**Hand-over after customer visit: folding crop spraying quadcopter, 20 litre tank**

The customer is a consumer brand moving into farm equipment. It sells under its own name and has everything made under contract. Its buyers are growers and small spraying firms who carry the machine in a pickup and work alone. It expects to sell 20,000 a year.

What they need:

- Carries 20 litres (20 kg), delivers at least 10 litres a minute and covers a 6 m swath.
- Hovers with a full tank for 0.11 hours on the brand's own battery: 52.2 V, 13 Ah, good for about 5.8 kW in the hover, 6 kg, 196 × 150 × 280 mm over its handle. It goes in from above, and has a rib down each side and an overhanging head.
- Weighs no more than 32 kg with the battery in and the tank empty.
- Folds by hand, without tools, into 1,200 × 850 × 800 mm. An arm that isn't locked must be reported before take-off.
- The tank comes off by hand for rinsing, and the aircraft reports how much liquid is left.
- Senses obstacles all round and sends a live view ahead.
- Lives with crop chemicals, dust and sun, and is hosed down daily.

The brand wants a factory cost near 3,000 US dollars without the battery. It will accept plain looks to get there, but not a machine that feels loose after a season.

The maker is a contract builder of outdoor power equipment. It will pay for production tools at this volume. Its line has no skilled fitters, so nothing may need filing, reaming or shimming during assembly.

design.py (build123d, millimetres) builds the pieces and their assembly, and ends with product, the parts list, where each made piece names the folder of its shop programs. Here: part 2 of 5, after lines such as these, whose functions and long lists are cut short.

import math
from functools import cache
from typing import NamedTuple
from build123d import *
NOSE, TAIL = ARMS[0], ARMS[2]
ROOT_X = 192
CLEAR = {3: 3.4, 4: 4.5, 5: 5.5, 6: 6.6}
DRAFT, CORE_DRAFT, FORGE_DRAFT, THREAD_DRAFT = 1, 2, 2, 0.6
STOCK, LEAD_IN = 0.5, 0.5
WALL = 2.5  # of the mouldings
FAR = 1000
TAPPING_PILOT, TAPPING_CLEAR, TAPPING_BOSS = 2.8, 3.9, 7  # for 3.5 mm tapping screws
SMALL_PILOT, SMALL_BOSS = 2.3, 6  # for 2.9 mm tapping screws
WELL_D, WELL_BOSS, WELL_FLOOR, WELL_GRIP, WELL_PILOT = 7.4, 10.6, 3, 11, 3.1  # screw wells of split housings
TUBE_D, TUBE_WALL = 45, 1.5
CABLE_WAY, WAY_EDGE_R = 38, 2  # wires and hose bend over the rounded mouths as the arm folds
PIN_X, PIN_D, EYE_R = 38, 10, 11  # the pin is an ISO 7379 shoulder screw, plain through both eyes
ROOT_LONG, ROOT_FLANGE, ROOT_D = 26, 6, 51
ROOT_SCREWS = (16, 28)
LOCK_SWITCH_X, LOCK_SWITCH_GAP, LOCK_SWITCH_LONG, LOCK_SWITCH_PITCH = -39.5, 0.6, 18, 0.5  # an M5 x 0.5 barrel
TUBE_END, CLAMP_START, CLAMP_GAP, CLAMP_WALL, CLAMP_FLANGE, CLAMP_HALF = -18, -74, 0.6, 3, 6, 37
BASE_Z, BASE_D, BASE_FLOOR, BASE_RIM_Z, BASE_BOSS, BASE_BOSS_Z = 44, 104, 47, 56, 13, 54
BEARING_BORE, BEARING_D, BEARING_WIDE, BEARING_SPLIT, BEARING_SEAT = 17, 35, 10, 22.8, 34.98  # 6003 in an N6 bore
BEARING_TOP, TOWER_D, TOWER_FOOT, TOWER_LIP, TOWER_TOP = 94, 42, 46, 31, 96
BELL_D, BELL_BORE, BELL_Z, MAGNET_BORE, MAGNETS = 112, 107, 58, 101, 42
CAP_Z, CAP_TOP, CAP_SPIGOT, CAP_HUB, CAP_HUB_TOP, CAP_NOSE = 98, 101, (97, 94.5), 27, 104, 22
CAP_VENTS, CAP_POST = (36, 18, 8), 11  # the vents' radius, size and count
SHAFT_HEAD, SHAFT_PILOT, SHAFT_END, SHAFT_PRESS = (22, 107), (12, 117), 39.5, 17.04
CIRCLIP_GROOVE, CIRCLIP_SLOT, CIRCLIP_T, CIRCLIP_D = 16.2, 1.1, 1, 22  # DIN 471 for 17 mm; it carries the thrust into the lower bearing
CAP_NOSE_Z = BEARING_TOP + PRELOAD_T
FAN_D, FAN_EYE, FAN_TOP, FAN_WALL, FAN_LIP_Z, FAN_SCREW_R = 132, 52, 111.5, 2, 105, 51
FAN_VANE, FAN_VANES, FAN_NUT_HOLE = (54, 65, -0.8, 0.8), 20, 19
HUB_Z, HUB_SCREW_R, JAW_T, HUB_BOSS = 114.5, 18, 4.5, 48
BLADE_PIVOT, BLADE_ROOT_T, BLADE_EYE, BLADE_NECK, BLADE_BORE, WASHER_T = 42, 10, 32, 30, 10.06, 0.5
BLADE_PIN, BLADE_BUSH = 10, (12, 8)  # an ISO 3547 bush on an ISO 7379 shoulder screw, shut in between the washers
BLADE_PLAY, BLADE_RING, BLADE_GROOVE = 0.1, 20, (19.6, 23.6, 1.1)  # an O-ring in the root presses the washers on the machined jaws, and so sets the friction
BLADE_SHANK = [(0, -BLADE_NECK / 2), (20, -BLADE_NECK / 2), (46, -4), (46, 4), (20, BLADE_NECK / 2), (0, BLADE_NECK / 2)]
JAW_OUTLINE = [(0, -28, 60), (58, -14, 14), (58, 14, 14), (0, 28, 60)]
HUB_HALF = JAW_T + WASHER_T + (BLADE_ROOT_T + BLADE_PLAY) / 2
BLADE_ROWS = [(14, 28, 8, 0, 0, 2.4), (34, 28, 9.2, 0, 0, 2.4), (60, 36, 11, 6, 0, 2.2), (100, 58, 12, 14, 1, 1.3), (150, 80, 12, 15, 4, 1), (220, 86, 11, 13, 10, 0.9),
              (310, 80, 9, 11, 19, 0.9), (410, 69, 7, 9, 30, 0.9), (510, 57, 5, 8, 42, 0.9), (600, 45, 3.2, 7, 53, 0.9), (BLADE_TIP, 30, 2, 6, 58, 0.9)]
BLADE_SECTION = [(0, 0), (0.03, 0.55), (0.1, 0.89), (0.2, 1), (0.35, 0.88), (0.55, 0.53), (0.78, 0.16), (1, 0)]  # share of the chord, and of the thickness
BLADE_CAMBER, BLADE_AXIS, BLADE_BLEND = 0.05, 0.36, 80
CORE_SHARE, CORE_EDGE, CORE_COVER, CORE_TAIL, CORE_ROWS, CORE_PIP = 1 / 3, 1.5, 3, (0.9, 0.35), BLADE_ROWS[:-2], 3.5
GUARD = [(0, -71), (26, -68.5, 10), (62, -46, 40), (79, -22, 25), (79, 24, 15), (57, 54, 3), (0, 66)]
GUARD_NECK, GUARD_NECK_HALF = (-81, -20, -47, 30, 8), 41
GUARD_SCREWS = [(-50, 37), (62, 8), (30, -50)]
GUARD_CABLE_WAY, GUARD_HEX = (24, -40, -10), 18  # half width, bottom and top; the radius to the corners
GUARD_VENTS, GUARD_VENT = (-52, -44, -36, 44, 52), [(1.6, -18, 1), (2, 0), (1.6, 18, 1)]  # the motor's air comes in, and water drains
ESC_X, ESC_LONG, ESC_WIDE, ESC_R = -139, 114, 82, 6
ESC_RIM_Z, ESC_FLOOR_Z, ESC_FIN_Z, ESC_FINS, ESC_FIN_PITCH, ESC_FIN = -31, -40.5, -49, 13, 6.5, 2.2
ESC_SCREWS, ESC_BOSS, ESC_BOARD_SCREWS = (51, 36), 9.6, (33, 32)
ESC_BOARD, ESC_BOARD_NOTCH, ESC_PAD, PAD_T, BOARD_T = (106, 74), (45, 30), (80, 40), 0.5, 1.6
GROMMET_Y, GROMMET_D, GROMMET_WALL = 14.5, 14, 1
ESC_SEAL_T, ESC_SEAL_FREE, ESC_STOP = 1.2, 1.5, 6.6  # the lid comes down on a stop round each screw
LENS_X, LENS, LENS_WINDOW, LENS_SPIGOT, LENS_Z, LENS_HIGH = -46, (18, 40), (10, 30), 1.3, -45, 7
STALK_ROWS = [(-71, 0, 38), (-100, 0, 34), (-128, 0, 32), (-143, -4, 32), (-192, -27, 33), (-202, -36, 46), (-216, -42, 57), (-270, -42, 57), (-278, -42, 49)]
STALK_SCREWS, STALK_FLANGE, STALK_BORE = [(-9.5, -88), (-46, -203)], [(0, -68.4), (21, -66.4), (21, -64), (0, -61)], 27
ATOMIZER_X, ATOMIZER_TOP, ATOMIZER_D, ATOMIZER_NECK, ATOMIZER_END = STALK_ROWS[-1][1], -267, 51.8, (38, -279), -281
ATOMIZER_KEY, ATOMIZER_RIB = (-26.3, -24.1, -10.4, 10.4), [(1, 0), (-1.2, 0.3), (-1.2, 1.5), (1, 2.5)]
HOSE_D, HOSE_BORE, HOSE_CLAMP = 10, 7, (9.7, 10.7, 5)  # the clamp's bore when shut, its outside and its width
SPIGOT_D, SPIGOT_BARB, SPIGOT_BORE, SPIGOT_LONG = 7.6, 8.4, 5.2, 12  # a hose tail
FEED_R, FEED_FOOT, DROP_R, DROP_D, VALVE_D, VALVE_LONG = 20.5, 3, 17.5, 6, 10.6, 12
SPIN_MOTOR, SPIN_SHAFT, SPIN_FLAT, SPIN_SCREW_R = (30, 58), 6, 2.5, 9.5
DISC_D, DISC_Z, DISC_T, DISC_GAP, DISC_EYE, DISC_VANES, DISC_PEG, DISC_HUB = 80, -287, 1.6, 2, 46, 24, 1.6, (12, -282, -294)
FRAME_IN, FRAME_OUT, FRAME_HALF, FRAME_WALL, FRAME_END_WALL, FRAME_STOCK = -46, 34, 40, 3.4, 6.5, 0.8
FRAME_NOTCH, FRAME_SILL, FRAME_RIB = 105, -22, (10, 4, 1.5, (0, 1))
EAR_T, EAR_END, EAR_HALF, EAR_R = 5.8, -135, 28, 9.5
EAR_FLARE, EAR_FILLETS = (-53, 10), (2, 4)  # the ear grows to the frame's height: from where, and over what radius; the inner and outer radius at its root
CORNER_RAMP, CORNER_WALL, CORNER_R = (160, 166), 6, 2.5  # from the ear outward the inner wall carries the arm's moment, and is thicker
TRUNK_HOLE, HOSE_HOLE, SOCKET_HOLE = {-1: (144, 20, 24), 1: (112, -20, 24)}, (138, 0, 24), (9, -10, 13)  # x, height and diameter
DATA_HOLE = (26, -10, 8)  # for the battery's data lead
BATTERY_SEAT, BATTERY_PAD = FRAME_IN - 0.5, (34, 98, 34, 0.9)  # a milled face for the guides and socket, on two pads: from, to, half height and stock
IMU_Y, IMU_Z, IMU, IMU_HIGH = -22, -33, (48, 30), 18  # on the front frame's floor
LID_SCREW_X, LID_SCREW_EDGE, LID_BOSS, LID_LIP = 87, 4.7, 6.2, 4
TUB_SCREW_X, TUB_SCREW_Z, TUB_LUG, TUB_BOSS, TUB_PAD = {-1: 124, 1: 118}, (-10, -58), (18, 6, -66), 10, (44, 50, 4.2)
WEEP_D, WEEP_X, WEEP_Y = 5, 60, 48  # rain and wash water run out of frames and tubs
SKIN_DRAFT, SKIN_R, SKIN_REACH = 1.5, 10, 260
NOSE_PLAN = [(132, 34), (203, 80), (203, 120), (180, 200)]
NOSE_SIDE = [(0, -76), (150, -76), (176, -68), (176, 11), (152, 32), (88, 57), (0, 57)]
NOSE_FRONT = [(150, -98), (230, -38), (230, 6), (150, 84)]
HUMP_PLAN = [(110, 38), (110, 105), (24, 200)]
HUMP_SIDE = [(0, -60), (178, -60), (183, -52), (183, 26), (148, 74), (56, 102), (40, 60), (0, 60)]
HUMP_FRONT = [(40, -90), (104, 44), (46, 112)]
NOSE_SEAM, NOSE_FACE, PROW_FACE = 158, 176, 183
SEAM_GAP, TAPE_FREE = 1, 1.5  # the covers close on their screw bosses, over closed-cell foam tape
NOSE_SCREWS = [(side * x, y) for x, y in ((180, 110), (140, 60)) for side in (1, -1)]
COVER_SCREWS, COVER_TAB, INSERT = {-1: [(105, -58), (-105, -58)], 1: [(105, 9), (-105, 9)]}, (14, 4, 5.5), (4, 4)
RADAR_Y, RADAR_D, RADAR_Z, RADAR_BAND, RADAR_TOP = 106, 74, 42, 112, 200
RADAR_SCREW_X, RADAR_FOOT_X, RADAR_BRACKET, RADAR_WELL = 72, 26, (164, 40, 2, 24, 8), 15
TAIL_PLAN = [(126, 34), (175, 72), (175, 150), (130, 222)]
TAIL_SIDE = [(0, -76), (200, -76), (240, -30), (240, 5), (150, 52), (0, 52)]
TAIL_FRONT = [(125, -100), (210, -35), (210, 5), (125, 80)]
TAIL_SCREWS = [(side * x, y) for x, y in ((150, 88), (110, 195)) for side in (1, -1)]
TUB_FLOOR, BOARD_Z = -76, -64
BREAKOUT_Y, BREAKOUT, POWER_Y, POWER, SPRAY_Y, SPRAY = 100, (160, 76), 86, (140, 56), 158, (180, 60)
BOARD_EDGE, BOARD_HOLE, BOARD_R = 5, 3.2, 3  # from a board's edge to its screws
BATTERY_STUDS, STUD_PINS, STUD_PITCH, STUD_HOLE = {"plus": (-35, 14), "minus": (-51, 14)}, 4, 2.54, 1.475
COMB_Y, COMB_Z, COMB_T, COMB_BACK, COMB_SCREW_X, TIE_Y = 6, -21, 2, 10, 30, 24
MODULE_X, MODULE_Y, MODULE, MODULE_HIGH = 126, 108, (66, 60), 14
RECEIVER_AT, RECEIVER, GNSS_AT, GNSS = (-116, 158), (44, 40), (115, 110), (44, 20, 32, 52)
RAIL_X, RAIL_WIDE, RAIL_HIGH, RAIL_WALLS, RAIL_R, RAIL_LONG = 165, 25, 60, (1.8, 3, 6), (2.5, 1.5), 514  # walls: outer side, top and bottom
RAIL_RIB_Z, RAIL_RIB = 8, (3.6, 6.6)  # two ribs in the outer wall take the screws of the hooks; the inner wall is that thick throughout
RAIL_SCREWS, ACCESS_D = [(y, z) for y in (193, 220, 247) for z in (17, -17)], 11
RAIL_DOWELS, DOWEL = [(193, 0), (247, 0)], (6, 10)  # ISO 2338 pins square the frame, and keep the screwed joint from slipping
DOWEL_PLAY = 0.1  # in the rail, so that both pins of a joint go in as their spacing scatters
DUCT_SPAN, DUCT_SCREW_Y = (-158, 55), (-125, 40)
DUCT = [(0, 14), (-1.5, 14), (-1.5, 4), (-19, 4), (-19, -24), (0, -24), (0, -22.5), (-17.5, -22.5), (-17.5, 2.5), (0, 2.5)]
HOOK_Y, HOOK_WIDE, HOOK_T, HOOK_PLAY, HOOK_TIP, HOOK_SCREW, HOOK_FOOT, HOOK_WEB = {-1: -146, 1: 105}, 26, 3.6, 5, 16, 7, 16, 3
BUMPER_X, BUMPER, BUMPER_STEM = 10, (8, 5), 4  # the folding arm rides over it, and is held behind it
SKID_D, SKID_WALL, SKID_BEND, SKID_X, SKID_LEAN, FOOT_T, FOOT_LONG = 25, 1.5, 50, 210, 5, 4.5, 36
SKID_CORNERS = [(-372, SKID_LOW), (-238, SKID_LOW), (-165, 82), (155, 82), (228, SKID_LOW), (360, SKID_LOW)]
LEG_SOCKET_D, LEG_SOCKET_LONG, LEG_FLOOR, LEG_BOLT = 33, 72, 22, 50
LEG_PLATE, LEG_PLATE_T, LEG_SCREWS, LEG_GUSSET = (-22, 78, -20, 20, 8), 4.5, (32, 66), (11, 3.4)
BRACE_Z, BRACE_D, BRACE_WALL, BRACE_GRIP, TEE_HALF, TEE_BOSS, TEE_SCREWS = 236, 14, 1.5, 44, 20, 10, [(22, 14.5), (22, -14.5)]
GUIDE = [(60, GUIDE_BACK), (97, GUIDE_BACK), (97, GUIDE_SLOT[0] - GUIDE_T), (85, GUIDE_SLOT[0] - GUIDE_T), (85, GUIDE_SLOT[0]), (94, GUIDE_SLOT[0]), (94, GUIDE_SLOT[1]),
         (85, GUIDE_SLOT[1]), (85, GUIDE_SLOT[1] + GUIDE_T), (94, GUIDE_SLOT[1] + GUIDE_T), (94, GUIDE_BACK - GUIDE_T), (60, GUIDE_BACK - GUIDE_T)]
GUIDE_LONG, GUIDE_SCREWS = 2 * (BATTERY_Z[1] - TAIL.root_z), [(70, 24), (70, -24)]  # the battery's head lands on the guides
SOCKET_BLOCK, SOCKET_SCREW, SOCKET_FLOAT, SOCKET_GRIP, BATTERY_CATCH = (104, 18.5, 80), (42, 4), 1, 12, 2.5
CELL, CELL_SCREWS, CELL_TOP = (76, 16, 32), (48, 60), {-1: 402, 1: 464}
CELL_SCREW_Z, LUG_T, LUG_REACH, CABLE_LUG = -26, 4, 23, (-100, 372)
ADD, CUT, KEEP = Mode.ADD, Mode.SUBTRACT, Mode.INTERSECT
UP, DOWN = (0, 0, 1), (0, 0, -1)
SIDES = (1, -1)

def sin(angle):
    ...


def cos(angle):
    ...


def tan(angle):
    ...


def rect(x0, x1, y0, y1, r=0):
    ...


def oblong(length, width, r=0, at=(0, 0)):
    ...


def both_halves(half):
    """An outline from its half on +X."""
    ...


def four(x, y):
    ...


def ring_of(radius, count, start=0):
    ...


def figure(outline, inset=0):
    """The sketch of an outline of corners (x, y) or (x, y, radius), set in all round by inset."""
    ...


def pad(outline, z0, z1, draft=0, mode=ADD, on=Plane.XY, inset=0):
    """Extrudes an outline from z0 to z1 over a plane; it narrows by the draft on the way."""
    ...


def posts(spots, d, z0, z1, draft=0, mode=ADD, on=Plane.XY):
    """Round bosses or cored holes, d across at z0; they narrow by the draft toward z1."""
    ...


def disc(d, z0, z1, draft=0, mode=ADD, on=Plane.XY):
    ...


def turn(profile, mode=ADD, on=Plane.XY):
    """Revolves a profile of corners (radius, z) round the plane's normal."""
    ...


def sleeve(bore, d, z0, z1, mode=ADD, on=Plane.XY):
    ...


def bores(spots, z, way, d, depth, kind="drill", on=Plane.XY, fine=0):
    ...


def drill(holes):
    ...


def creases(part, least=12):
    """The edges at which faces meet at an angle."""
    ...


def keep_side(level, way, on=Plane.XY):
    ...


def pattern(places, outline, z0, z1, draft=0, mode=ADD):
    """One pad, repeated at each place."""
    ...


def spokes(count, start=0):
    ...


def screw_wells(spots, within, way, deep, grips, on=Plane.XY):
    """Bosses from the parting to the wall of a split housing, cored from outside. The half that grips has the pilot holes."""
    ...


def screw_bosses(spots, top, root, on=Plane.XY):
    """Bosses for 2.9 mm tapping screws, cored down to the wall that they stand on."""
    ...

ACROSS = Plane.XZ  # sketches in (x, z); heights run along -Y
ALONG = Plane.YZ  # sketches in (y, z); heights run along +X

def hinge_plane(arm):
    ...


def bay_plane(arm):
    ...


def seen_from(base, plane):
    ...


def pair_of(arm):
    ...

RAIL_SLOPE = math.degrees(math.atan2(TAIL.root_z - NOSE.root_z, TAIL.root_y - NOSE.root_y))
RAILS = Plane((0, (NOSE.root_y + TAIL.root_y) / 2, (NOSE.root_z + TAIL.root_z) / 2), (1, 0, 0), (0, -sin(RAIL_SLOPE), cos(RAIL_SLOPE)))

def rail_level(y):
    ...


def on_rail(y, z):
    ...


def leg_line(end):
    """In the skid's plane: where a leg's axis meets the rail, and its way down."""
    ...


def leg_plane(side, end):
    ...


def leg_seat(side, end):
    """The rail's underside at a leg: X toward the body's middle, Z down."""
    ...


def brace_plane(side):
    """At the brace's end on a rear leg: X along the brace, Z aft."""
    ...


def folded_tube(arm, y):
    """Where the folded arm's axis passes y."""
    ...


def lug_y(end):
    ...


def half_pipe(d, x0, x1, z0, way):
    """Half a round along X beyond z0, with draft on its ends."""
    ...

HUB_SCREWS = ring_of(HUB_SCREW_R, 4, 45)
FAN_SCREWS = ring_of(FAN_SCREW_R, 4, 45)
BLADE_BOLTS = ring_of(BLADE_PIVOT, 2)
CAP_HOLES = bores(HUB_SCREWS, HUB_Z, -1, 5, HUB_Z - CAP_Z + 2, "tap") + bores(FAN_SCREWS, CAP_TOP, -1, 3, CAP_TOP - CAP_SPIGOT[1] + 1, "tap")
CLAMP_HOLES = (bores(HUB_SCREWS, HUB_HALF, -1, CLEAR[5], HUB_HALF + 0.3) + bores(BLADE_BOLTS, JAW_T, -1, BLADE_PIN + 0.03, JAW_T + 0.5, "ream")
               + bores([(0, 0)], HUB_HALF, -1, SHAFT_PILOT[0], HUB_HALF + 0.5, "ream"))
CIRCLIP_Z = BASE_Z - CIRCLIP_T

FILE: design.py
def cap_casting():
    with BuildPart() as part:
        disc(BELL_D, CAP_Z - STOCK, CAP_TOP, CORE_DRAFT)
        disc(BELL_BORE + 2 * STOCK, CAP_Z, CAP_SPIGOT[1], CORE_DRAFT)
        disc(CAP_SPIGOT[0], CAP_SPIGOT[1], CAP_Z, CORE_DRAFT, CUT)
        disc(CAP_HUB, CAP_TOP, CAP_HUB_TOP, CORE_DRAFT)
        disc(CAP_NOSE, CAP_Z, CAP_NOSE_Z - STOCK, CORE_DRAFT)
        posts(HUB_SCREWS, CAP_POST, CAP_TOP, HUB_Z + STOCK, CORE_DRAFT)
        posts(HUB_SCREWS, 3.9, HUB_Z + STOCK, CAP_Z, DRAFT, CUT)
        disc(BEARING_BORE - STOCK, CAP_HUB_TOP, CAP_NOSE_Z - STOCK, CORE_DRAFT, CUT)
        posts(ring_of(CAP_VENTS[0], CAP_VENTS[2], 22.5), CAP_VENTS[1], CAP_TOP, CAP_Z, CORE_DRAFT, CUT)
    return part.part


def make_rotor_cap():
    with BuildPart() as part:
        add(cap_casting())
        keep_side(HUB_Z, -1)
        disc(CAP_HUB, BEARING_TOP, CAP_NOSE_Z, mode=CUT)
        sleeve(BELL_BORE, FAN_D, BEARING_TOP, CAP_Z, CUT)
        disc(BEARING_BORE, BEARING_TOP, HUB_Z, mode=CUT)
        drill(CAP_HOLES)
    return part.part


JOURNAL_R, PILOT_R = BEARING_BORE / 2, SHAFT_PILOT[0] / 2 - 0.02
SHAFT_LOWER = [(JOURNAL_R - LEAD_IN, SHAFT_END), (JOURNAL_R, SHAFT_END + LEAD_IN), (JOURNAL_R, BEARING_TOP),
               (SHAFT_PRESS / 2, BEARING_TOP + 1), (SHAFT_PRESS / 2, CAP_HUB_TOP), (SHAFT_HEAD[0] / 2, CAP_HUB_TOP)]
SHAFT_UPPER = [(PILOT_R - LEAD_IN, SHAFT_PILOT[1]), (PILOT_R, SHAFT_PILOT[1] - LEAD_IN), (PILOT_R, SHAFT_HEAD[1]), (SHAFT_HEAD[0] / 2, SHAFT_HEAD[1])]


def make_rotor_shaft():
    with BuildPart() as part:
        turn([(0, SHAFT_END), *SHAFT_LOWER, *reversed(SHAFT_UPPER), (0, SHAFT_PILOT[1])])
        sleeve(CIRCLIP_GROOVE, CIRCLIP_D, CIRCLIP_Z, CIRCLIP_Z + CIRCLIP_SLOT, CUT)
    return part.part


def make_cooling_cover():
    ceiling = FAN_TOP - FAN_WALL
    with BuildPart() as part:
        disc(FAN_D, FAN_LIP_Z, FAN_TOP, 3)
        fillet(part.faces().sort_by(Axis.Z)[-1].edges(), 2.5)
        disc(FAN_D - 2 * FAN_WALL, FAN_LIP_Z, ceiling, 3, CUT)
        pattern(spokes(FAN_VANES, 9), rect(*FAN_VANE), ceiling, CAP_TOP, DRAFT)
        posts(FAN_SCREWS, WELL_BOSS, ceiling, CAP_TOP, DRAFT)
        posts(FAN_SCREWS, WELL_D, FAN_TOP, CAP_TOP + FAN_WALL, DRAFT, CUT)
        posts(FAN_SCREWS, CLEAR[3], CAP_TOP, FAN_TOP, mode=CUT)
        posts(BLADE_BOLTS, FAN_NUT_HOLE, ceiling, FAN_TOP, mode=CUT)
        disc(FAN_EYE, ceiling, FAN_TOP, mode=CUT)
    return part.part


# ---------------------------------------------------------------- Propeller


def clamp_forging():
    with BuildPart() as part:
        pad(both_halves(JAW_OUTLINE), -STOCK, JAW_T + STOCK, 5)
        disc(HUB_BOSS, JAW_T + STOCK, HUB_HALF + STOCK, 3)
    return part.part


def make_blade_clamp():
    with BuildPart() as part:
        add(clamp_forging())
        keep_side(0, 1)
        keep_side(HUB_HALF, -1)
        sleeve(HUB_BOSS, FAR, JAW_T, HUB_HALF, CUT)
        drill(CLAMP_HOLES)
    return part.part


def mean_point(row, spin, u):
    """At a share u of the chord from the leading edge."""
    x, chord, _, pitch, rise, _ = row
    formed = min(pitch / BLADE_ROWS[-1][3], 1)
    ahead = chord * (0.5 + (BLADE_AXIS - 0.5) * formed - u)
    return Vector(x, spin * ahead * cos(pitch), rise + ahead * sin(pitch) - BLADE_CAMBER * formed * chord * (1 - 2 * u) ** 2)


def aerofoil(row, spin, share):
    """The curve from the leading edge aft: share 1 on the upper face, -1 on the lower, 0 on the mean line. Toward the root the section becomes an ellipse."""
    x, _, thick, _, _, edge = row
    oval, points = math.exp(-(x / BLADE_BLEND) ** 2), []
    for u, full in BLADE_SECTION:
        half = (edge + (thick - edge) * ((1 - oval) * full + oval * 2 * math.sqrt(u * (1 - u)))) / 2
        points.append(mean_point(row, spin, u) + Vector(UP) * share * half)
    return Edge.make_spline(points)


def blade_section(row, spin):
    upper, lower = (aerofoil(row, spin, share) for share in SIDES)
    return Face(Wire([upper, Edge.make_line(upper @ 1, lower @ 1), lower, Edge.make_line(lower @ 0, upper @ 0)]))


def core_section(row, spin):
    x, chord, thick = row[:3]
    nose, tail = CORE_COVER / chord, CORE_TAIL[0] + (CORE_TAIL[1] - CORE_TAIL[0]) * x / CORE_ROWS[-1][0]
    corners = [(0, CORE_EDGE), (0.15, thick * CORE_SHARE), (0.5, thick * CORE_SHARE), (1, CORE_EDGE)]
    return Face(Wire.make_polygon([mean_point(row, spin, nose + u * (tail - nose)) + Vector(UP) * way * high / 2 for way in SIDES for u, high in corners[::way]]))


def blade_root(thick, inset):
    for way in SIDES:
        disc(BLADE_EYE - 2 * inset, 0, way * thick / 2, DRAFT)
        pad(BLADE_SHANK, 0, way * thick / 2, DRAFT, inset=inset)


@cache
def blade_form(spin):
    half, (inner, outer, deep) = BLADE_ROOT_T / 2, BLADE_GROOVE
    with BuildPart() as part:
        loft([blade_section(row, spin) for row in BLADE_ROWS])
        blade_root(BLADE_ROOT_T, 0)
        sleeve(inner, outer, half - deep, half, CUT)
        disc(BLADE_BUSH[0] - STOCK, half, -half, DRAFT, CUT)
    return part.part


@cache
def core_form(spin):
    """With its pips left long."""
    with BuildPart() as part:
        loft([core_section(row, spin) for row in CORE_ROWS], ruled=True)
        blade_root(BLADE_ROOT_T * CORE_SHARE, CORE_COVER)
        for row in CORE_ROWS[2:-1]:
            x, y, z = mean_point(row, spin, 0.3)
            for way in SIDES:
                posts([(x, y)], CORE_PIP, z, z + way * BLADE_ROOT_T, CORE_DRAFT)
        for way in SIDES:
            disc(BLADE_BUSH[0] + CORE_COVER, 0, way * BLADE_ROOT_T, -DRAFT, CUT)
    return part.part


def make_blade_core(spin):
    with BuildPart() as part:
        add(core_form(spin))
        add(blade_form(spin), mode=KEEP)
    return part.part


BLADE_HOLES = bores([(0, 0)], BLADE_ROOT_T / 2, -1, BLADE_BUSH[0], BLADE_ROOT_T + 1, "ream")
BLADE_FOLD = 180 - math.degrees(math.asin((HUB_BOSS + BLADE_NECK) / 2 / BLADE_PIVOT))  # the neck meets the clamp's boss


def make_blade(spin):
    with BuildPart() as part:
        add(blade_form(spin))
        add(core_form(spin), mode=CUT)
        drill(BLADE_HOLES)
    return part.part


# ---------------------------------------------------------------- Motor guard and speed controller


@cache
def guard_form(inset):
    with BuildPart() as form:
        for way in SIDES:
            pad(rect(*GUARD_NECK), 0, way * (GUARD_NECK_HALF - inset), DRAFT, on=ACROSS, inset=inset)
        fillet(creases(form.part), 5 - inset)
        profile = figure(both_halves(GUARD), inset) & figure(rect(0, FAR, -FAR, FAR))
        revolve(ACROSS * profile.face(), Axis.Z)
    return form.part


def guard_openings(mode):
    """For the motor, the tube, the cables, the aerial or stalk, and the air."""
    half, low, high = GUARD_CABLE_WAY
    disc(BASE_D + 0.6, BASE_Z, FAR, mode=mode)
    disc(TUBE_D, GUARD_NECK[0] - 1, CLAMP_START, mode=mode, on=ALONG)
    pad(both_halves([(0, low - 1), (half, low, 4), (half, high - 8, 4), (0, high)]), GUARD_NECK[0] - 1, CLAMP_START, mode=mode, on=ALONG)
    pad(ring_of(GUARD_HEX, 6), -FAR, GUARD[1][1] + 6, mode=mode)
    pattern([(x, 0) for x in GUARD_VENTS], both_halves(GUARD_VENT), -FAR, low, mode=mode)


def make_guard_half(side):
    """The half on that side of Y."""
    with BuildPart() as part:
        add(guard_form(0))
        add(guard_form(WALL), mode=CUT)
        keep_side(0, -side, ACROSS)
        screw_wells(GUARD_SCREWS, guard_form(WALL / 2), -side, GUARD[3][0], side > 0, ACROSS)
        guard_openings(CUT)
    return part.part


ESC_OUTLINE = oblong(ESC_LONG, ESC_WIDE, ESC_R)
ESC_BOARD_OUTLINE = both_halves([(ESC_BOARD_NOTCH[0], -ESC_BOARD[1] / 2, 1), (ESC_BOARD_NOTCH[0], -ESC_BOARD_NOTCH[1], 3), (ESC_BOARD[0] / 2, -ESC_BOARD_NOTCH[1], 1),
                                 (ESC_BOARD[0] / 2, ESC_BOARD_NOTCH[1], 1), (*ESC_BOARD_NOTCH, 3), (ESC_BOARD_NOTCH[0], ESC_BOARD[1] / 2, 1)])
GROMMETS = [(side * GROMMET_Y, ESC_RIM_Z) for side in SIDES]
CASE_RIM_Z, LID_RIM_Z = ESC_RIM_Z - ESC_SEAL_T / 2, ESC_RIM_Z + ESC_SEAL_T / 2
LID_WAIST_Z = (LID_RIM_Z - CLAMP_GAP) / 2
ESC_HOLES = bores(four(*ESC_SCREWS), LID_RIM_Z, -1, TAPPING_CLEAR, LID_RIM_Z - LENS_Z) + bores(four(*ESC_BOARD_SCREWS), ESC_FLOOR_Z + PAD_T, -1, 3, 5.5, "blind")


def corner_pillars(z0, z1, draft=-THREAD_DRAFT):
    pattern(four(ESC_SCREWS[0] - 0.3, ESC_SCREWS[1] - 0.8), oblong(ESC_BOSS, ESC_BOSS - 1, 3.5), z0, z1, draft)


def case_casting():
    under = ESC_FLOOR_Z - WALL
    with BuildPart() as part:
        pad(ESC_OUTLINE, CASE_RIM_Z, under, CORE_DRAFT)
        pad(ESC_OUTLINE, CASE_RIM_Z, ESC_FLOOR_Z, CORE_DRAFT, CUT, inset=WALL)
        corner_pillars(CASE_RIM_Z, ESC_FLOOR_Z - 1)
        posts(four(*ESC_SCREWS), ESC_STOP, CASE_RIM_Z, LID_RIM_Z, CORE_DRAFT)
        posts(four(*ESC_SCREWS), 3.1, LID_RIM_Z, ESC_FLOOR_Z + 1, CORE_DRAFT, CUT)
        pattern([((k - 5) * ESC_FIN_PITCH, 0) for k in range(ESC_FINS)], oblong(ESC_FIN, ESC_WIDE - 4, 1), under, ESC_FIN_Z, CORE_DRAFT)
        posts(four(*ESC_BOARD_SCREWS), 6.4, under, ESC_FIN_Z, CORE_DRAFT)
        posts(four(*ESC_BOARD_SCREWS), 6.4, ESC_FLOOR_Z, ESC_FLOOR_Z + PAD_T, CORE_DRAFT)
        pad(oblong(*LENS, 4, (LENS_X, 0)), under, LENS_Z, CORE_DRAFT, inset=-0.5)
        pad(oblong(*LENS_WINDOW, 2, (LENS_X, 0)), ESC_FLOOR_Z, LENS_Z, CORE_DRAFT, CUT)
        posts(GROMMETS, GROMMET_D, ESC_LONG / 2 - 4, FAR, mode=CUT, on=ALONG)
    return part.part


def make_controller_case():
    with BuildPart() as part:
        add(case_casting())
        drill(ESC_HOLES)
    return part.part


def controller_lid_form(inset):
    with BuildPart() as form:
        pad(ESC_OUTLINE, LID_RIM_Z, -CLAMP_GAP - inset, DRAFT, inset=inset)
        disc(TUBE_D + 2 * inset, -FAR, FAR, mode=CUT, on=ALONG)
    return form.part


def make_controller_lid():
    with BuildPart() as part:
        add(controller_lid_form(0))
        add(controller_lid_form(FAN_WALL), mode=CUT)
        corner_pillars(LID_RIM_Z, -CLAMP_GAP - 1)
        # screws from below shut the box, and others from above clamp it to the arm
        for z in (0, LID_RIM_Z):
            posts(four(*ESC_SCREWS), TAPPING_PILOT - 0.2, LID_WAIST_Z, z, -THREAD_DRAFT, CUT)
        posts(GROMMETS, GROMMET_D, ESC_LONG / 2 - 4, FAR, mode=CUT, on=ALONG)
    return part.part


def make_controller_seal():
    """A gasket between case and lid, drawn free, with a sleeve for each bundle of wires."""
    low, high, face = ESC_RIM_Z - ESC_SEAL_FREE / 2, ESC_RIM_Z + ESC_SEAL_FREE / 2, ESC_LONG / 2
    with BuildPart() as part:
        pad(ESC_OUTLINE, low, high)
        pad(ESC_OUTLINE, low, high, mode=CUT, inset=WALL)
        corner_pillars(low, high, 0)
        posts(four(*ESC_SCREWS), ESC_STOP + 0.2, low, high, mode=CUT)
        posts(GROMMETS, GROMMET_D + ESC_SEAL_FREE - ESC_SEAL_T, face - WALL, face, on=ALONG)
        posts(GROMMETS, GROMMET_D - 2 * GROMMET_WALL, face - WALL, face, mode=CUT, on=ALONG)  # filled with silicone round the wires
    return part.part


SADDLE_TOP, SADDLE_RIB_X = CLAMP_GAP + 3, ESC_SCREWS[0] - 5.5
SADDLE_RIB = both_halves([(ESC_WIDE / 2 - 1, CLAMP_GAP), (ESC_WIDE / 2 - 1.2, SADDLE_TOP + 3), (10, TUBE_D / 2 - 1)])


def make_controller_saddle():
    with BuildPart() as part:
        pattern(ring_of(SADDLE_RIB_X, 2), oblong(WALL, FAR), CLAMP_GAP, TUBE_D / 2, THREAD_DRAFT)
        pad(SADDLE_RIB, -FAR, FAR, mode=KEEP, on=ALONG)
        pad(ESC_OUTLINE, CLAMP_GAP, SADDLE_TOP, CORE_DRAFT)
        half_pipe(TUBE_D + 2 * FAN_WALL, -ESC_LONG / 2, ESC_LONG / 2, CLAMP_GAP, 1)
        disc(TUBE_D, -FAR, FAR, mode=CUT, on=ALONG)
        posts(four(*ESC_SCREWS), CLEAR[4], 0, SADDLE_TOP, -DRAFT, CUT)
    return part.part

def make_lamp_lens():
    with BuildPart() as part:
        pad(oblong(*LENS_WINDOW, 2), 0, -LENS_HIGH, 5, inset=LENS_SPIGOT - FAN_WALL)
        fillet(part.faces().sort_by(Axis.Z)[0].edges(), 1.8)
        pad(oblong(*LENS, 4), 0, -FAN_WALL, CORE_DRAFT)
        pad(oblong(*LENS_WINDOW, 2), 0, LENS_SPIGOT, CORE_DRAFT, inset=0.25)
        pad(oblong(*LENS_WINDOW, 2), LENS_SPIGOT, FAN_WALL - LENS_HIGH, 3, CUT, inset=LENS_SPIGOT)
    return part.part


def make_board(outline, screws):
    with BuildPart() as part:
        pad(outline, 0, BOARD_T)
        posts(screws, BOARD_HOLE, 0, BOARD_T, mode=CUT)
    return part.part


def corner_screws(size):
    return four(size[0] / 2 - BOARD_EDGE, size[1] / 2 - BOARD_EDGE)


def make_controller_board():
    return make_board(ESC_BOARD_OUTLINE, four(*ESC_BOARD_SCREWS))


def board_screws(size):
    return corner_screws(size) + [(0, 0)]


def make_breakout_board():
    return make_board(oblong(*BREAKOUT, BOARD_R), board_screws(BREAKOUT))


def stud_pins(x, y):
    steps = [(k - (STUD_PINS - 1) / 2) * STUD_PITCH for k in range(STUD_PINS)]
    return [(x + i, y + j) for i in steps for j in steps]


def make_power_board():
    with BuildPart() as part:
        add(make_board(oblong(*POWER, BOARD_R), board_screws(POWER)))
        posts([pin for at in BATTERY_STUDS.values() for pin in stud_pins(*at)], STUD_HOLE, 0, BOARD_T, mode=CUT)
    return part.part


def make_spray_board():
    return make_board(oblong(*SPRAY, BOARD_R), board_screws(SPRAY))


def make_flight_board():
    return make_board(oblong(*MODULE, BOARD_R), corner_screws(MODULE))


# ---------------------------------------------------------------- Stalk and atomizer


@cache
def stalk_form(inset):
    (top, _, _), *middle, (end, x, d) = STALK_ROWS
    rows = [(top + 12, 0, STALK_BORE + 2 * WALL), (top - 1, 0, STALK_BORE + 2 * WALL), (top - 5, 0, 37.4), *middle, (end - 2, x, d - 2)] if inset else [(top + 1.6, 0, 30), *STALK_ROWS]
    with BuildPart() as form:
        for z, x, d in rows:
            with BuildSketch(Plane((x, 0, z))):
                Circle(d / 2 - inset)
        loft(ruled=True)
    return form.part


def make_stalk_half(side):
    with BuildPart() as part:
        add(stalk_form(0))
        pad(ring_of(GUARD_HEX, 6), STALK_ROWS[0][0] - 1, STALK_FLANGE[2][1])
        turn(STALK_FLANGE)
        add(stalk_form(WALL), mode=CUT)
        # a rib holds the atomizer body down on the cone, and a flat stops it turning
        turn([(ATOMIZER_D / 2 + r, ATOMIZER_TOP + z) for r, z in ATOMIZER_RIB], on=Plane((ATOMIZER_X, 0, 0)))
        pad(rect(*ATOMIZER_KEY), ATOMIZER_TOP - WALL, ATOMIZER_TOP + 1, on=Plane((ATOMIZER_X, 0, 0)))
        keep_side(0, -side, ACROSS)
        screw_wells(STALK_SCREWS, stalk_form(WALL / 2), -side, ATOMIZER_D, side > 0, ACROSS)
    return part.part


SPIN_SCREWS = ring_of(SPIN_SCREW_R, 2, 90)
FEED_MOUTH, FEED_FLOOR = ATOMIZER_TOP + FEED_FOOT + SPIGOT_LONG, ATOMIZER_TOP - SPIGOT_BORE


def feed_bore(mode):
    posts([(FEED_R, 0)], SPIGOT_BORE, FEED_MOUTH, FEED_FLOOR, THREAD_DRAFT, mode)


def hose_tail(on):
    """A barbed spigot that stands on a plane."""
    turn([(0, 0), (SPIGOT_D / 2, 0), (SPIGOT_D / 2, SPIGOT_LONG - 4), (SPIGOT_BARB / 2, SPIGOT_LONG - 3.6), (HOSE_BORE / 2, SPIGOT_LONG), (0, SPIGOT_LONG)], on=on)


def make_atomizer_body():
    """The motor's seat and heat sink: the liquid that runs through it takes the motor's 20 W of loss away."""
    under = ATOMIZER_TOP - 3
    with BuildPart() as part:
        disc(ATOMIZER_D, ATOMIZER_TOP, under, DRAFT)
        disc(ATOMIZER_NECK[0] - 6, under, ATOMIZER_NECK[1], DRAFT)
        disc(ATOMIZER_NECK[0] - 10, ATOMIZER_NECK[1], under, DRAFT, CUT)
        # the feed comes down beside the motor, steps inward, and drops into the disc's eye
        posts([(DROP_R, 0)], DROP_D + 3, under, ATOMIZER_END, DRAFT)
        posts([(FEED_R, 0)], SPIGOT_D, under, FEED_FLOOR - 1.2, DRAFT)
        posts([(FEED_R, 0)], SPIGOT_D, FEED_MOUTH, ATOMIZER_TOP, -THREAD_DRAFT)
        feed_bore(CUT)
        posts([(DROP_R, 0)], DROP_D, ATOMIZER_END, under + 1.5, DRAFT, CUT)
        disc(SPIN_SHAFT + 1, ATOMIZER_TOP, under, mode=CUT)
        pad(rect(*ATOMIZER_KEY), ATOMIZER_TOP, under, mode=CUT, inset=-0.1)
        posts(SPIN_SCREWS, CLEAR[3], ATOMIZER_TOP, under, mode=CUT)
    return part.part


def flatted_shaft(z0, z1, play=0, draft=0, mode=ADD, d=SPIN_SHAFT, flat=SPIN_FLAT):
    with BuildSketch(Plane.XY.offset(z0)) as section:
        Circle(d / 2 + play)
        with Locations((flat + play + d / 2, 0)):
            Rectangle(d, d, mode=CUT)
    extrude(section.sketch, z1 - z0, taper=draft, mode=mode)


def make_lower_disc():
    d, top, end = DISC_HUB
    with BuildPart() as part:
        turn([(0, top), (d / 2 - 0.2, top), (d / 2, DISC_Z + DISC_T, 1), (DISC_D / 2, DISC_Z + DISC_T), (DISC_D / 2 - 0.1, DISC_Z + 0.7),
              (DISC_D / 2 - 3, DISC_Z), (d / 2, DISC_Z, 1), (d / 2 - 1.5, end), (0, end)])
        pattern(spokes(DISC_VANES), rect(DISC_EYE / 2 + 1, DISC_D / 2 - 1, -0.6, 0.6), DISC_Z + DISC_T, DISC_Z + DISC_T + DISC_GAP)
        # four pegs centre the upper disc while it is welded to the vanes
        posts(ring_of(DISC_EYE / 2 - DISC_PEG / 2, 4, 180 / DISC_VANES), DISC_PEG, DISC_Z + DISC_T, top, DRAFT)
        flatted_shaft(top, end + 2, 0.11, THREAD_DRAFT, CUT)
        disc(CLEAR[3], end, top, mode=CUT)
    return part.part


def make_upper_disc():
    with BuildPart() as part:
        turn([(DISC_EYE / 2, 0), (DISC_D / 2, 0), (DISC_D / 2 - 0.1, 0.9), (DISC_D / 2 - 3, DISC_T), (DISC_EYE / 2 + 1.8, DISC_T, 0.8), (DISC_EYE / 2 + 1.5, 4), (DISC_EYE / 2 + 0.2, 4)])
    return part.part


# ---------------------------------------------------------------- Frame

FRAME_WINDOW = both_halves([(FRAME_NOTCH - 10, FRAME_SILL, 8), (FRAME_NOTCH, FRAME_HALF + 1)])
BAY_WINDOW = both_halves([(FRAME_NOTCH - 17, FRAME_SILL, 3), (FRAME_NOTCH - 15, 0)])
COMB_SCREWS = [(side * COMB_SCREW_X, COMB_Y) for side in SIDES]
IMU_SCREWS = [(x, y + IMU_Y) for x, y in corner_screws(IMU)]


def frame_end(arm):
    """The face that this arm's hinge root is bolted to."""
    return seen_from(bay_plane(arm), hinge_plane(arm)).offset(-ROOT_LONG)


def frame_x(arm, y, beyond=0):
    return ROOT_X + (beyond - ROOT_LONG) / cos(arm.sweep) - y * tan(arm.sweep)


def frame_outline(arm, beyond, wall, r):
    return both_halves([(frame_x(arm, y, beyond), y, r) for y in (FRAME_IN + wall, FRAME_OUT - wall)])


def frame_room(arm):
    thin, thick, out = FRAME_IN + FRAME_WALL, FRAME_IN + CORNER_WALL, FRAME_OUT - FRAME_WALL
    ramp = [(x, y, CORNER_R) for x, y in zip(CORNER_RAMP, (thin, thick))]
    return both_halves(ramp + [(frame_x(arm, y, -FRAME_END_WALL), y, r) for y, r in ((thick, CORNER_R), (out, 4))])


def lid_screws(arm):
    return [(side * x, y) for x, y in ((LID_SCREW_X, FRAME_IN + LID_SCREW_EDGE), (TUB_SCREW_X[arm.end], FRAME_OUT - LID_SCREW_EDGE)) for side in SIDES]


def tub_screws(arm):
    return [(side * TUB_SCREW_X[arm.end], z) for z in TUB_SCREW_Z for side in SIDES]


def frame_holes(arm):
    bay, through = bay_plane(arm), FRAME_END_WALL + 2.5
    holes = bores(lid_screws(arm), FRAME_HALF, -1, 3, 7, "blind") + bores(COMB_SCREWS, COMB_Z, -1, 3, 7, "blind")
    holes += bores(tub_screws(arm), -FRAME_OUT, 1, 4, through + 1, "tap", ACROSS)
    for one in pair_of(arm):
        holes += bores(four(*ROOT_SCREWS), 0, -1, 6, through, "tap", frame_end(one)) + bores([(LOCK_SWITCH_X, 0)], 0, -1, 5, through, "tap", frame_end(one), LOCK_SWITCH_PITCH)
        holes += bores([(0, 0)], 0, -1, CABLE_WAY, through, on=frame_end(one))
        for spots, d, kind in ((RAIL_SCREWS, 6, "tap"), (RAIL_DOWELS, DOWEL[0] - 0.02, "ream")):
            holes += bores([(arm.end * y, z) for y, z in spots], one.side * RAIL_X, -one.side, d, through, kind, seen_from(bay, Plane(RAILS.location * ALONG.location)))
    tapped = [(x, CELL_TOP[-1] + CELL_SCREW_Z - arm.root_z) for x in CELL_SCREWS] if arm.end < 0 else [(side * x, z) for x, z in (*GUIDE_SCREWS, SOCKET_SCREW) for side in SIDES]
    if arm.end < 0:
        holes += bores(tapped, -FRAME_IN, -1, CLEAR[5], through, on=ACROSS) + bores(IMU_SCREWS, IMU_Z, -1, 3, through, "tap")
    else:
        holes += bores(tapped, -BATTERY_SEAT, -1, 5, through + 1, "tap", ACROSS)
    for x, z, d in [TRUNK_HOLE[-1]] if arm.end < 0 else [TRUNK_HOLE[1], HOSE_HOLE, SOCKET_HOLE]:
        holes += bores([(side * x, z) for side in SIDES], -FRAME_IN, -1, d, FRAME_WALL + 1, on=ACROSS)
    if arm.end > 0:
        holes += bores([DATA_HOLE[:2]], -FRAME_IN, -1, DATA_HOLE[2], FRAME_WALL + 1, on=ACROSS)
    return holes


def frame_casting(arm):
    drop, (knee, flare), (small, large) = -arm.end * tan(RAIL_SLOPE), EAR_FLARE, EAR_FILLETS
    inner, outer, root, back = RAIL_X - EAR_T, RAIL_X + FRAME_STOCK, FRAME_IN + 0.1, FRAME_IN + FRAME_WALL
    plan = [(inner, EAR_END, 0), (outer, EAR_END, 0), (outer, root, large), (outer + large + 1, root, 0), (outer + large + 1, back, 0),
            (inner - small - 1, back, 0), (inner - small - 1, root, 0), (inner, root, small)]
    upper, lower = ([(0, way * FRAME_HALF), (root + 1, way * FRAME_HALF), *((y, way * EAR_HALF - y * drop, r) for y, r in ((knee, flare), (EAR_END - 1, 0)))] for way in SIDES)
    with BuildPart() as ears:
        for side, way in four(1, 1):
            pad([(side * x, y, r) for x, y, r in plan], 0, way * 2 * EAR_HALF, DRAFT)
        pad(upper + lower[::-1], -FAR, FAR, mode=KEEP, on=ALONG)
    with BuildPart() as room:
        pad(frame_room(arm), FRAME_HALF, FRAME_WALL - FRAME_HALF, DRAFT, inset=-FRAME_HALF * tan(DRAFT))
        fillet(room.faces().sort_by(Axis.Z)[0].edges(), 1.5)
    with BuildPart() as part:
        for way in SIDES:
            pad(frame_outline(arm, FRAME_STOCK, 0, 7), 0, way * FRAME_HALF, DRAFT)
        add(ears.part)
        add(room.part, mode=CUT)
        pad(FRAME_WINDOW, -FRAME_OUT - 1, 0, mode=CUT, on=ACROSS)
        posts(COMB_SCREWS, SMALL_BOSS, COMB_Z, 1 - FRAME_HALF, -DRAFT)
        posts(lid_screws(arm), LID_BOSS, FRAME_HALF, 1 - FRAME_HALF, -THREAD_DRAFT)
        posts(ring_of(WEEP_X, 2), WEEP_D, FRAME_WALL - FRAME_HALF, -FRAME_HALF, CORE_DRAFT, CUT)
        # two lugs reach down toward the tub's floor, and take the bay's overhang
        wide, thick, end = TUB_LUG
        pattern([(x, FRAME_OUT - FRAME_HALF * tan(DRAFT) - thick / 2) for x, _ in tub_screws(arm)[:2]], oblong(wide, thick, 1), -FRAME_HALF, end, DRAFT)
        if arm is TAIL:  # ribs behind the screws of the battery's guides and socket
            pattern([(side * x, FRAME_IN + FRAME_WALL) for x, _ in (GUIDE_SCREWS[0], SOCKET_SCREW) for side in SIDES], oblong(*FRAME_RIB), FRAME_HALF - 9, 1 - FRAME_HALF, -THREAD_DRAFT)
            x0, x1, half, stock = BATTERY_PAD
            for side, way in four(1, 1):
                pad(rect(side * x0, side * x1, BATTERY_SEAT - stock, FRAME_IN + 2.5), 0, way * half, DRAFT)
        else:
            posts(IMU_SCREWS, SMALL_BOSS, IMU_Z, 1 - FRAME_HALF, -CORE_DRAFT)
    return part.part


def make_frame(arm):
    with BuildPart() as part:
        add(frame_casting(arm))
        for one in pair_of(arm):
            pad(rect(-FAR, PIN_X + 12, -FAR, FAR), 0, ROOT_FLANGE, mode=CUT, on=frame_end(one))
            pad(rect(one.side * RAIL_X, one.side * FAR, -FAR, FRAME_IN - STOCK, EAR_R), -FAR, FAR, mode=CUT)
        if arm is TAIL:
            pad(rect(-FRAME_NOTCH, FRAME_NOTCH, -FAR, BATTERY_SEAT), -FAR, FAR, mode=CUT)
        drill(frame_holes(arm))
    return part.part


def make_frame_lid(arm):
    with BuildPart() as part:
        pad(frame_outline(arm, -0.3, 0.7, 7), 0, WALL, 3)
        inner = frame_room(arm)
        pad(inner, 0, -LID_LIP, 3)
        pad(inner, -LID_LIP, 0, DRAFT, CUT, inset=1.6)
        pattern(lid_screws(arm), oblong(LID_BOSS + 3, 2 * LID_BOSS), 0, -LID_LIP, -3, CUT)
        posts(lid_screws(arm), CLEAR[3], 0, WALL, mode=CUT)
    return part.part


def hook_screws(arm):
    return [(HOOK_Y[arm.end] + y, rail_level(HOOK_Y[arm.end]) + z) for y, z in four(HOOK_SCREW, RAIL_RIB_Z)]


def at_both_ends(spots):
    return [(end * y, z) for y, z in spots for end in SIDES]


def rail_holes(side):
    outer, inner, thick = side * (RAIL_X + RAIL_WIDE), side * RAIL_X, RAIL_WALLS[2]
    bolted, cell = at_both_ends(RAIL_SCREWS), [on_rail(lug_y(1) + y, CELL_TOP[1] + CELL_SCREW_Z) for y in CELL_SCREWS]
    holes = bores(at_both_ends(RAIL_DOWELS), inner, side, DOWEL[0] + DOWEL_PLAY, RAIL_RIB[0] + 1, on=ALONG)
    for spots, d, access in ((bolted, 6, ACCESS_D), (cell, 5, ACCESS_D - 1)):
        holes += bores(spots, outer, -side, access, RAIL_RIB[0] + 1, on=ALONG) + bores(spots, inner, side, CLEAR[d], RAIL_RIB[0] + 1, on=ALONG)
    holes += bores([on_rail(*spot) for arm in (NOSE, TAIL) for spot in hook_screws(arm)], outer, -side, TAPPING_PILOT, RAIL_RIB[0] + 1, on=ALONG)
    holes += bores([(y, RAIL_RIB_Z) for y in DUCT_SCREW_Y], inner, side, TAPPING_PILOT, RAIL_RIB[0] + 1, on=ALONG)
    for end in SIDES:
        holes += bores([(x, 0) for x in LEG_SCREWS], 0, -1, 6, thick + 2.5, "tap", seen_from(RAILS, leg_seat(side, end)))
    return holes


def rail_hollow(side):
    (thin, top, bottom), (thick, wide) = RAIL_WALLS, RAIL_RIB
    ribs = [(RAIL_WIDE / 2 - x, way * RAIL_RIB_Z + z * wide / 2) for way in (-1, 1) for x, z in ((thin, -1), (thick, -1), (thick, 1), (thin, 1))]
    outer, inner, low, high, r = RAIL_WIDE / 2 - thin, thick - RAIL_WIDE / 2, bottom - RAIL_HIGH / 2, RAIL_HIGH / 2 - top, RAIL_R[1]
    return [(side * x, *rest) for x, *rest in ((outer, low, r), *ribs, (outer, high, r), (inner, high, r), (inner, low, r))]


def make_rail(side):
    section = ACROSS.shift_origin((side * (RAIL_X + RAIL_WIDE / 2), 0, 0))
    with BuildPart() as part:
        pad(oblong(RAIL_WIDE, RAIL_HIGH, RAIL_R[0]), -RAIL_LONG / 2, RAIL_LONG / 2, on=section)
        pad(rail_hollow(side), -FAR, FAR, mode=CUT, on=section)
        drill(rail_holes(side))
    return part.part


DUCT_LONG, DUCT_MIDDLE = DUCT_SPAN[1] - DUCT_SPAN[0], sum(DUCT_SPAN) / 2
DUCT_HOLES = bores([(y - DUCT_MIDDLE, RAIL_RIB_Z) for y in DUCT_SCREW_Y], 0, -1, TAPPING_CLEAR, 2, on=ALONG)


def make_cable_duct():
    with BuildPart() as part:
        pad(DUCT, -DUCT_LONG / 2, DUCT_LONG / 2, on=ACROSS)
        drill(DUCT_HOLES)
    return part.part


GUIDE_HOLES = bores(GUIDE_SCREWS, -GUIDE[0][1], 1, CLEAR[5], 4, on=ACROSS)


def make_battery_guide():
    with BuildPart() as part:
        pad(GUIDE, -GUIDE_LONG / 2, GUIDE_LONG / 2)
        drill(GUIDE_HOLES)
    return part.part


def hook_place(arm, side):
    y = HOOK_Y[arm.end]
    return Plane((side * (RAIL_X + RAIL_WIDE), y, rail_level(y)), (side, 0, 0), (0, -side, 0))


def bumper_seat(arm):
    tube = hook_place(arm, 1).to_local_coords(folded_tube(arm, HOOK_Y[arm.end]))
    return Plane(tube + Vector(BUMPER_X, arm.end * (TUBE_D / 2 + HOOK_PLAY)), (1, 0, 0), (0, -arm.end, 0))


def hook_holes(arm):
    return bores(four(RAIL_RIB_Z, HOOK_SCREW), HOOK_T, -1, TAPPING_CLEAR, HOOK_T + 1, on=ALONG) + bores([(0, 0)], 0, -1, BUMPER_STEM, HOOK_T + 0.5, on=bumper_seat(arm))


def hook_moulding(arm):
    """The cradle that a folded arm stops in. X runs out from the rail and Y up."""
    way, level = arm.end, rail_level(HOOK_Y[arm.end])
    tube = folded_tube(arm, HOOK_Y[way])
    x, z = tube.X - RAIL_X - RAIL_WIDE, way * (tube.Z - level)
    back, jaw = min(folded_tube(arm, HOOK_Y[way] + half * HOOK_WIDE / 2).X for half in SIDES) - RAIL_X - RAIL_WIDE - TUBE_D / 2, z + TUBE_D / 2 + HOOK_PLAY
    foot, knee = -HOOK_FOOT, z - 15
    tip = x + HOOK_TIP
    horn = [(back - HOOK_T, knee), (tip, knee), (tip, jaw + HOOK_T), (back - HOOK_T, jaw + HOOK_T, TUBE_D / 2 + HOOK_T)]
    throat = [(back - HOOK_T + 1, knee - 1), (tip + 1, knee - 1), (tip + 1, jaw), (back, jaw, TUBE_D / 2), (back, knee + HOOK_T)]
    bracket = [(0, foot), (HOOK_T, foot), (HOOK_T, knee), (back - 3, knee), (back - 3, knee + HOOK_T), (2, knee + HOOK_T), (0, knee + 1)]
    web = [(2, foot + 1), (back - 2, RAIL_HIGH / 2, 20), (back - 2, jaw + 2, TUBE_D / 2 + 2), (x + 5, jaw + 2), (back - 8, jaw + 10, 20), (2, knee + 2)]
    with BuildPart() as part:
        for corners, wide, draft, mode in ((horn, HOOK_WIDE, DRAFT, ADD), (throat, HOOK_WIDE, -DRAFT, CUT), (bracket, HOOK_WIDE, THREAD_DRAFT, ADD), (web, HOOK_WEB, 0, ADD)):
            for half in SIDES:
                pad([(p[0], way * p[1], *p[2:]) for p in corners], 0, half * wide / 2, draft, mode)
    return part.part


def make_arm_hook(arm):
    with BuildPart() as part:
        add(hook_moulding(arm))
        drill(hook_holes(arm))
    return part.part


# ---------------------------------------------------------------- Landing gear


def skid_corners():
    ends = [top + down * LEG_FLOOR for top, down in map(leg_line, (-1, 1))]
    return [ends[0], *(Vector(*p) for p in SKID_CORNERS), ends[1]]


SKID_HOLES = bores([tuple(top + down * LEG_BOLT)[:2] for top, down in map(leg_line, SIDES)], SKID_D / 2, -1, 5.2, SKID_D + 1)


def make_skid():
    corners = skid_corners()
    with BuildPart() as part:
        with BuildLine() as path:
            FilletPolyline(*corners, radius=SKID_BEND)
        with BuildSketch(Plane(corners[0], z_dir=corners[1] - corners[0])):
            Circle(SKID_D / 2)
            Circle(SKID_D / 2 - SKID_WALL, mode=CUT)
        sweep(path=path.line)
        drill(SKID_HOLES)
    return part.part


LEG_HOLES = bores([(0, LEG_BOLT)], LEG_SOCKET_D / 2, -1, 5.2, LEG_SOCKET_D + 1, on=ALONG)


def leg_socket_holes(side, end):
    return LEG_HOLES + bores([(x, 0) for x in LEG_SCREWS], 0, 1, CLEAR[6], LEG_PLATE_T + 1, on=seen_from(leg_plane(side, end), leg_seat(side, end)))


def leg_socket_casting(side, end):
    seat = seen_from(leg_plane(side, end), leg_seat(side, end))
    shadow = rect(*LEG_PLATE[2:4], *(seat.from_local_coords((x, 0)).Y for x in LEG_PLATE[:2]), LEG_PLATE[4])
    tip = seat.from_local_coords((LEG_PLATE[1] - 10, 0, 1))
    with BuildPart() as plate:
        pad(shadow, -LEG_SOCKET_LONG, LEG_SOCKET_LONG, DRAFT)
        keep_side(LEG_PLATE_T, -1, seat)
    with BuildPart() as gussets:
        pattern([(way * LEG_GUSSET[0], 0) for way in SIDES], oblong(LEG_GUSSET[1] + 1, FAR), -LEG_BOLT, LEG_SOCKET_LONG, THREAD_DRAFT)
        pad([(0, -LEG_BOLT), (tip.Y * 1.02, -LEG_BOLT), (tip.Y, tip.Z), (math.copysign(8, tip.Y), LEG_BOLT - 6), (0, LEG_BOLT - 6)], -FAR, FAR, mode=KEEP, on=ALONG)
    with BuildPart() as part:
        disc(LEG_SOCKET_D + 2 * LEG_FLOOR * tan(DRAFT), -LEG_FLOOR, LEG_SOCKET_LONG, DRAFT)
        add([plate.part, gussets.part])
        keep_side(0, 1, seat)
        disc(SKID_D + 0.1, LEG_FLOOR, LEG_SOCKET_LONG, -THREAD_DRAFT, CUT)
        disc(SKID_D - 2, LEG_FLOOR, -LEG_FLOOR, -DRAFT, CUT)
    return part.part


def make_leg_socket(side, end):
    with BuildPart() as part:
        add(leg_socket_casting(side, end))
        drill(leg_socket_holes(side, end))
    return part.part


def tee_leg(side):
    return Plane((0, 0, 0), UP, seen_from(brace_plane(side), leg_plane(side, 1)).z_dir)


def tee_channels(side, mode):
    disc(SKID_D, -FAR, FAR, mode=mode, on=tee_leg(side))
    disc(BRACE_D, 0, FAR, mode=mode, on=ALONG)


def make_brace_clamp(side):
    """Half of the tee round a leg and the brace: the aft half on that side, the forward half on the other. The right half has the screw bosses."""
    with BuildPart() as part:
        disc(SKID_D + 2 * CLAMP_WALL, -FAR, FAR, on=tee_leg(side))
        disc(BRACE_D + 2 * CLAMP_WALL, 0, FAR, on=ALONG)
        pad(rect(0, TEE_SCREWS[0][0] + 7, -FAR, FAR), 0, CLAMP_GAP + CLAMP_WALL, CORE_DRAFT)
        if side < 0:
            posts(TEE_SCREWS, TAPPING_BOSS + 0.3, CLAMP_GAP, TEE_BOSS, DRAFT)
        pad(rect(-FAR, BRACE_GRIP, -TEE_HALF, TEE_HALF), CLAMP_GAP, SKID_D, CORE_DRAFT, KEEP)
        tee_channels(side, CUT)
        posts(TEE_SCREWS, TAPPING_CLEAR if side > 0 else TAPPING_PILOT, 0, TEE_BOSS, -THREAD_DRAFT, CUT)
    return part.part


BRACE_LONG = 2 * round(brace_plane(1).origin.X - SKID_D / 2 - 1.5)


def make_brace():
    with BuildPart() as part:
        sleeve(BRACE_D - 2 * BRACE_WALL, BRACE_D, -BRACE_LONG / 2, BRACE_LONG / 2, on=ALONG)
    return part.part


def make_foot():
    with BuildPart() as part:
        half_pipe(SKID_D + 2 * FOOT_T, -FOOT_LONG / 2, FOOT_LONG / 2, -CLAMP_GAP, -1)
        disc(SKID_D + 0.05, -FAR, FAR, mode=CUT, on=ALONG)
    return part.part


# ---------------------------------------------------------------- Nose and tail covers


@cache
def facets(plan, side, front):
    """A body from its three outlines, less its edge radius. Its walls lean in above and below the arms' level, and toward its end."""
    with BuildPart() as form:
        for way in SIDES:
            pad(both_halves(plan), 0, way * SKIN_REACH / 2, SKIN_DRAFT, inset=SKIN_R)
        pad(side, -FAR, FAR, mode=KEEP, on=ALONG, inset=SKIN_R)
        pad(both_halves(front), 0, -SKIN_REACH, SKIN_DRAFT, KEEP, ACROSS, SKIN_R)
    return form.part


def carved(plan, side, front, inset):
    with BuildPart() as form:
        add(facets(plan, side, front))
        offset(amount=SKIN_R - inset, kind=Kind.ARC)
    return form.part


@cache
def skin(arm, inset):
    with BuildPart() as form:
        for outlines in ((NOSE_PLAN, NOSE_SIDE, NOSE_FRONT), (HUMP_PLAN, HUMP_SIDE, HUMP_FRONT)) if arm is NOSE else ((TAIL_PLAN, TAIL_SIDE, TAIL_FRONT),):
            add(carved(*map(tuple, outlines), inset))
    return form.part


@cache
def hollow_skin(arm):
    with BuildPart() as part:
        add(skin(arm, 0))
        add(skin(arm, WALL), mode=CUT)
    return part.part


def half_shell(arm, way):
    """The hood (way 1) or tub (-1) of a bay; the tub has a window toward the frame."""
    add(hollow_skin(arm))
    pad(rect(-FAR, FAR, 0, NOSE_SEAM if arm is NOSE else FAR), SEAM_GAP if way > 0 else 0, way * FAR, mode=KEEP)
    pad(BAY_WINDOW, 0, -FRAME_OUT - 6, mode=CUT, on=ACROSS)
    screw_wells(NOSE_SCREWS if arm is NOSE else TAIL_SCREWS, skin(arm, WALL / 2), way, -TUB_FLOOR, way < 0)


def shifted(spots, x, y):
    return [(u + x, v + y) for u, v in spots]


BREAKOUT_SCREWS = shifted(board_screws(BREAKOUT), 0, BREAKOUT_Y)
MODULE_SCREWS = {side: shifted(corner_screws(MODULE), side * MODULE_X, MODULE_Y) for side in SIDES}
RECEIVER_SCREWS = ring_of(RECEIVER[0] / 2 - BOARD_EDGE, 2)
TAIL_BOARD_SCREWS = shifted(board_screws(POWER), 0, POWER_Y) + shifted(board_screws(SPRAY), 0, SPRAY_Y) + shifted(RECEIVER_SCREWS, *RECEIVER_AT)
TAB_Y = NOSE_SEAM - 2


def tub_holes(spots, mode):
    posts(spots, CLEAR[4], -FRAME_OUT - 2 * TUB_PAD[2], WALL - FRAME_OUT, -THREAD_DRAFT, mode, ACROSS)


def tub(arm):
    """Its corners are thickened round the screws, and bosses fill the draft between it and the frame."""
    wide, reach, thick = TUB_PAD
    with BuildPart() as pads:
        pattern([(x, 0) for x, _ in tub_screws(arm)[:2]], oblong(wide, 2 * reach), 0, TUB_FLOOR, -THREAD_DRAFT)
        add(skin(arm, WALL / 2), mode=KEEP)
        add(skin(arm, thick), mode=CUT)
    with BuildPart() as bosses:
        posts(tub_screws(arm), TUB_BOSS, -FRAME_OUT - WALL, WALL - FRAME_OUT, DRAFT, on=ACROSS)
        pad(oblong(FAR, 2 * FRAME_OUT), 0, TUB_FLOOR, DRAFT, CUT)
    half_shell(arm, -1)
    add([pads.part, bosses.part])
    tub_holes(tub_screws(arm), CUT)
    posts([(side * WEEP_X, WEEP_Y) for side in SIDES], WEEP_D, TUB_FLOOR, TUB_FLOOR + WALL + 1, mode=CUT)

def cover_tabs(way):
    """Tabs in the hood (way 1) or tub (-1) for the front cover's screws."""
    wide, thick, land = COVER_TAB
    with BuildPart() as tabs:
        pattern([(x, TAB_Y - thick / 2 - 2 * land * tan(THREAD_DRAFT)) for x, _ in COVER_SCREWS[way]], oblong(wide, thick, 1), COVER_SCREWS[way][0][1] - way * land, way * -TUB_FLOOR, -THREAD_DRAFT)
        add(skin(NOSE, WALL / 2), mode=KEEP)
    add(tabs.part)


def tab_holes(way):
    return bores(COVER_SCREWS[way], -TAB_Y, 1, INSERT[0], COVER_TAB[1] + 1, on=ACROSS)


def nose_tub_moulding():
    with BuildPart() as part:
        tub(NOSE)
        screw_bosses(BREAKOUT_SCREWS + MODULE_SCREWS[1] + MODULE_SCREWS[-1], BOARD_Z, TUB_FLOOR + WALL)
        cover_tabs(-1)
    return part.part


def make_nose_tub():
    with BuildPart() as part:
        add(nose_tub_moulding())
        drill(tab_holes(-1))
    return part.part


RADAR_SCREWS = [(side * RADAR_SCREW_X, RADAR_Y) for side in SIDES]
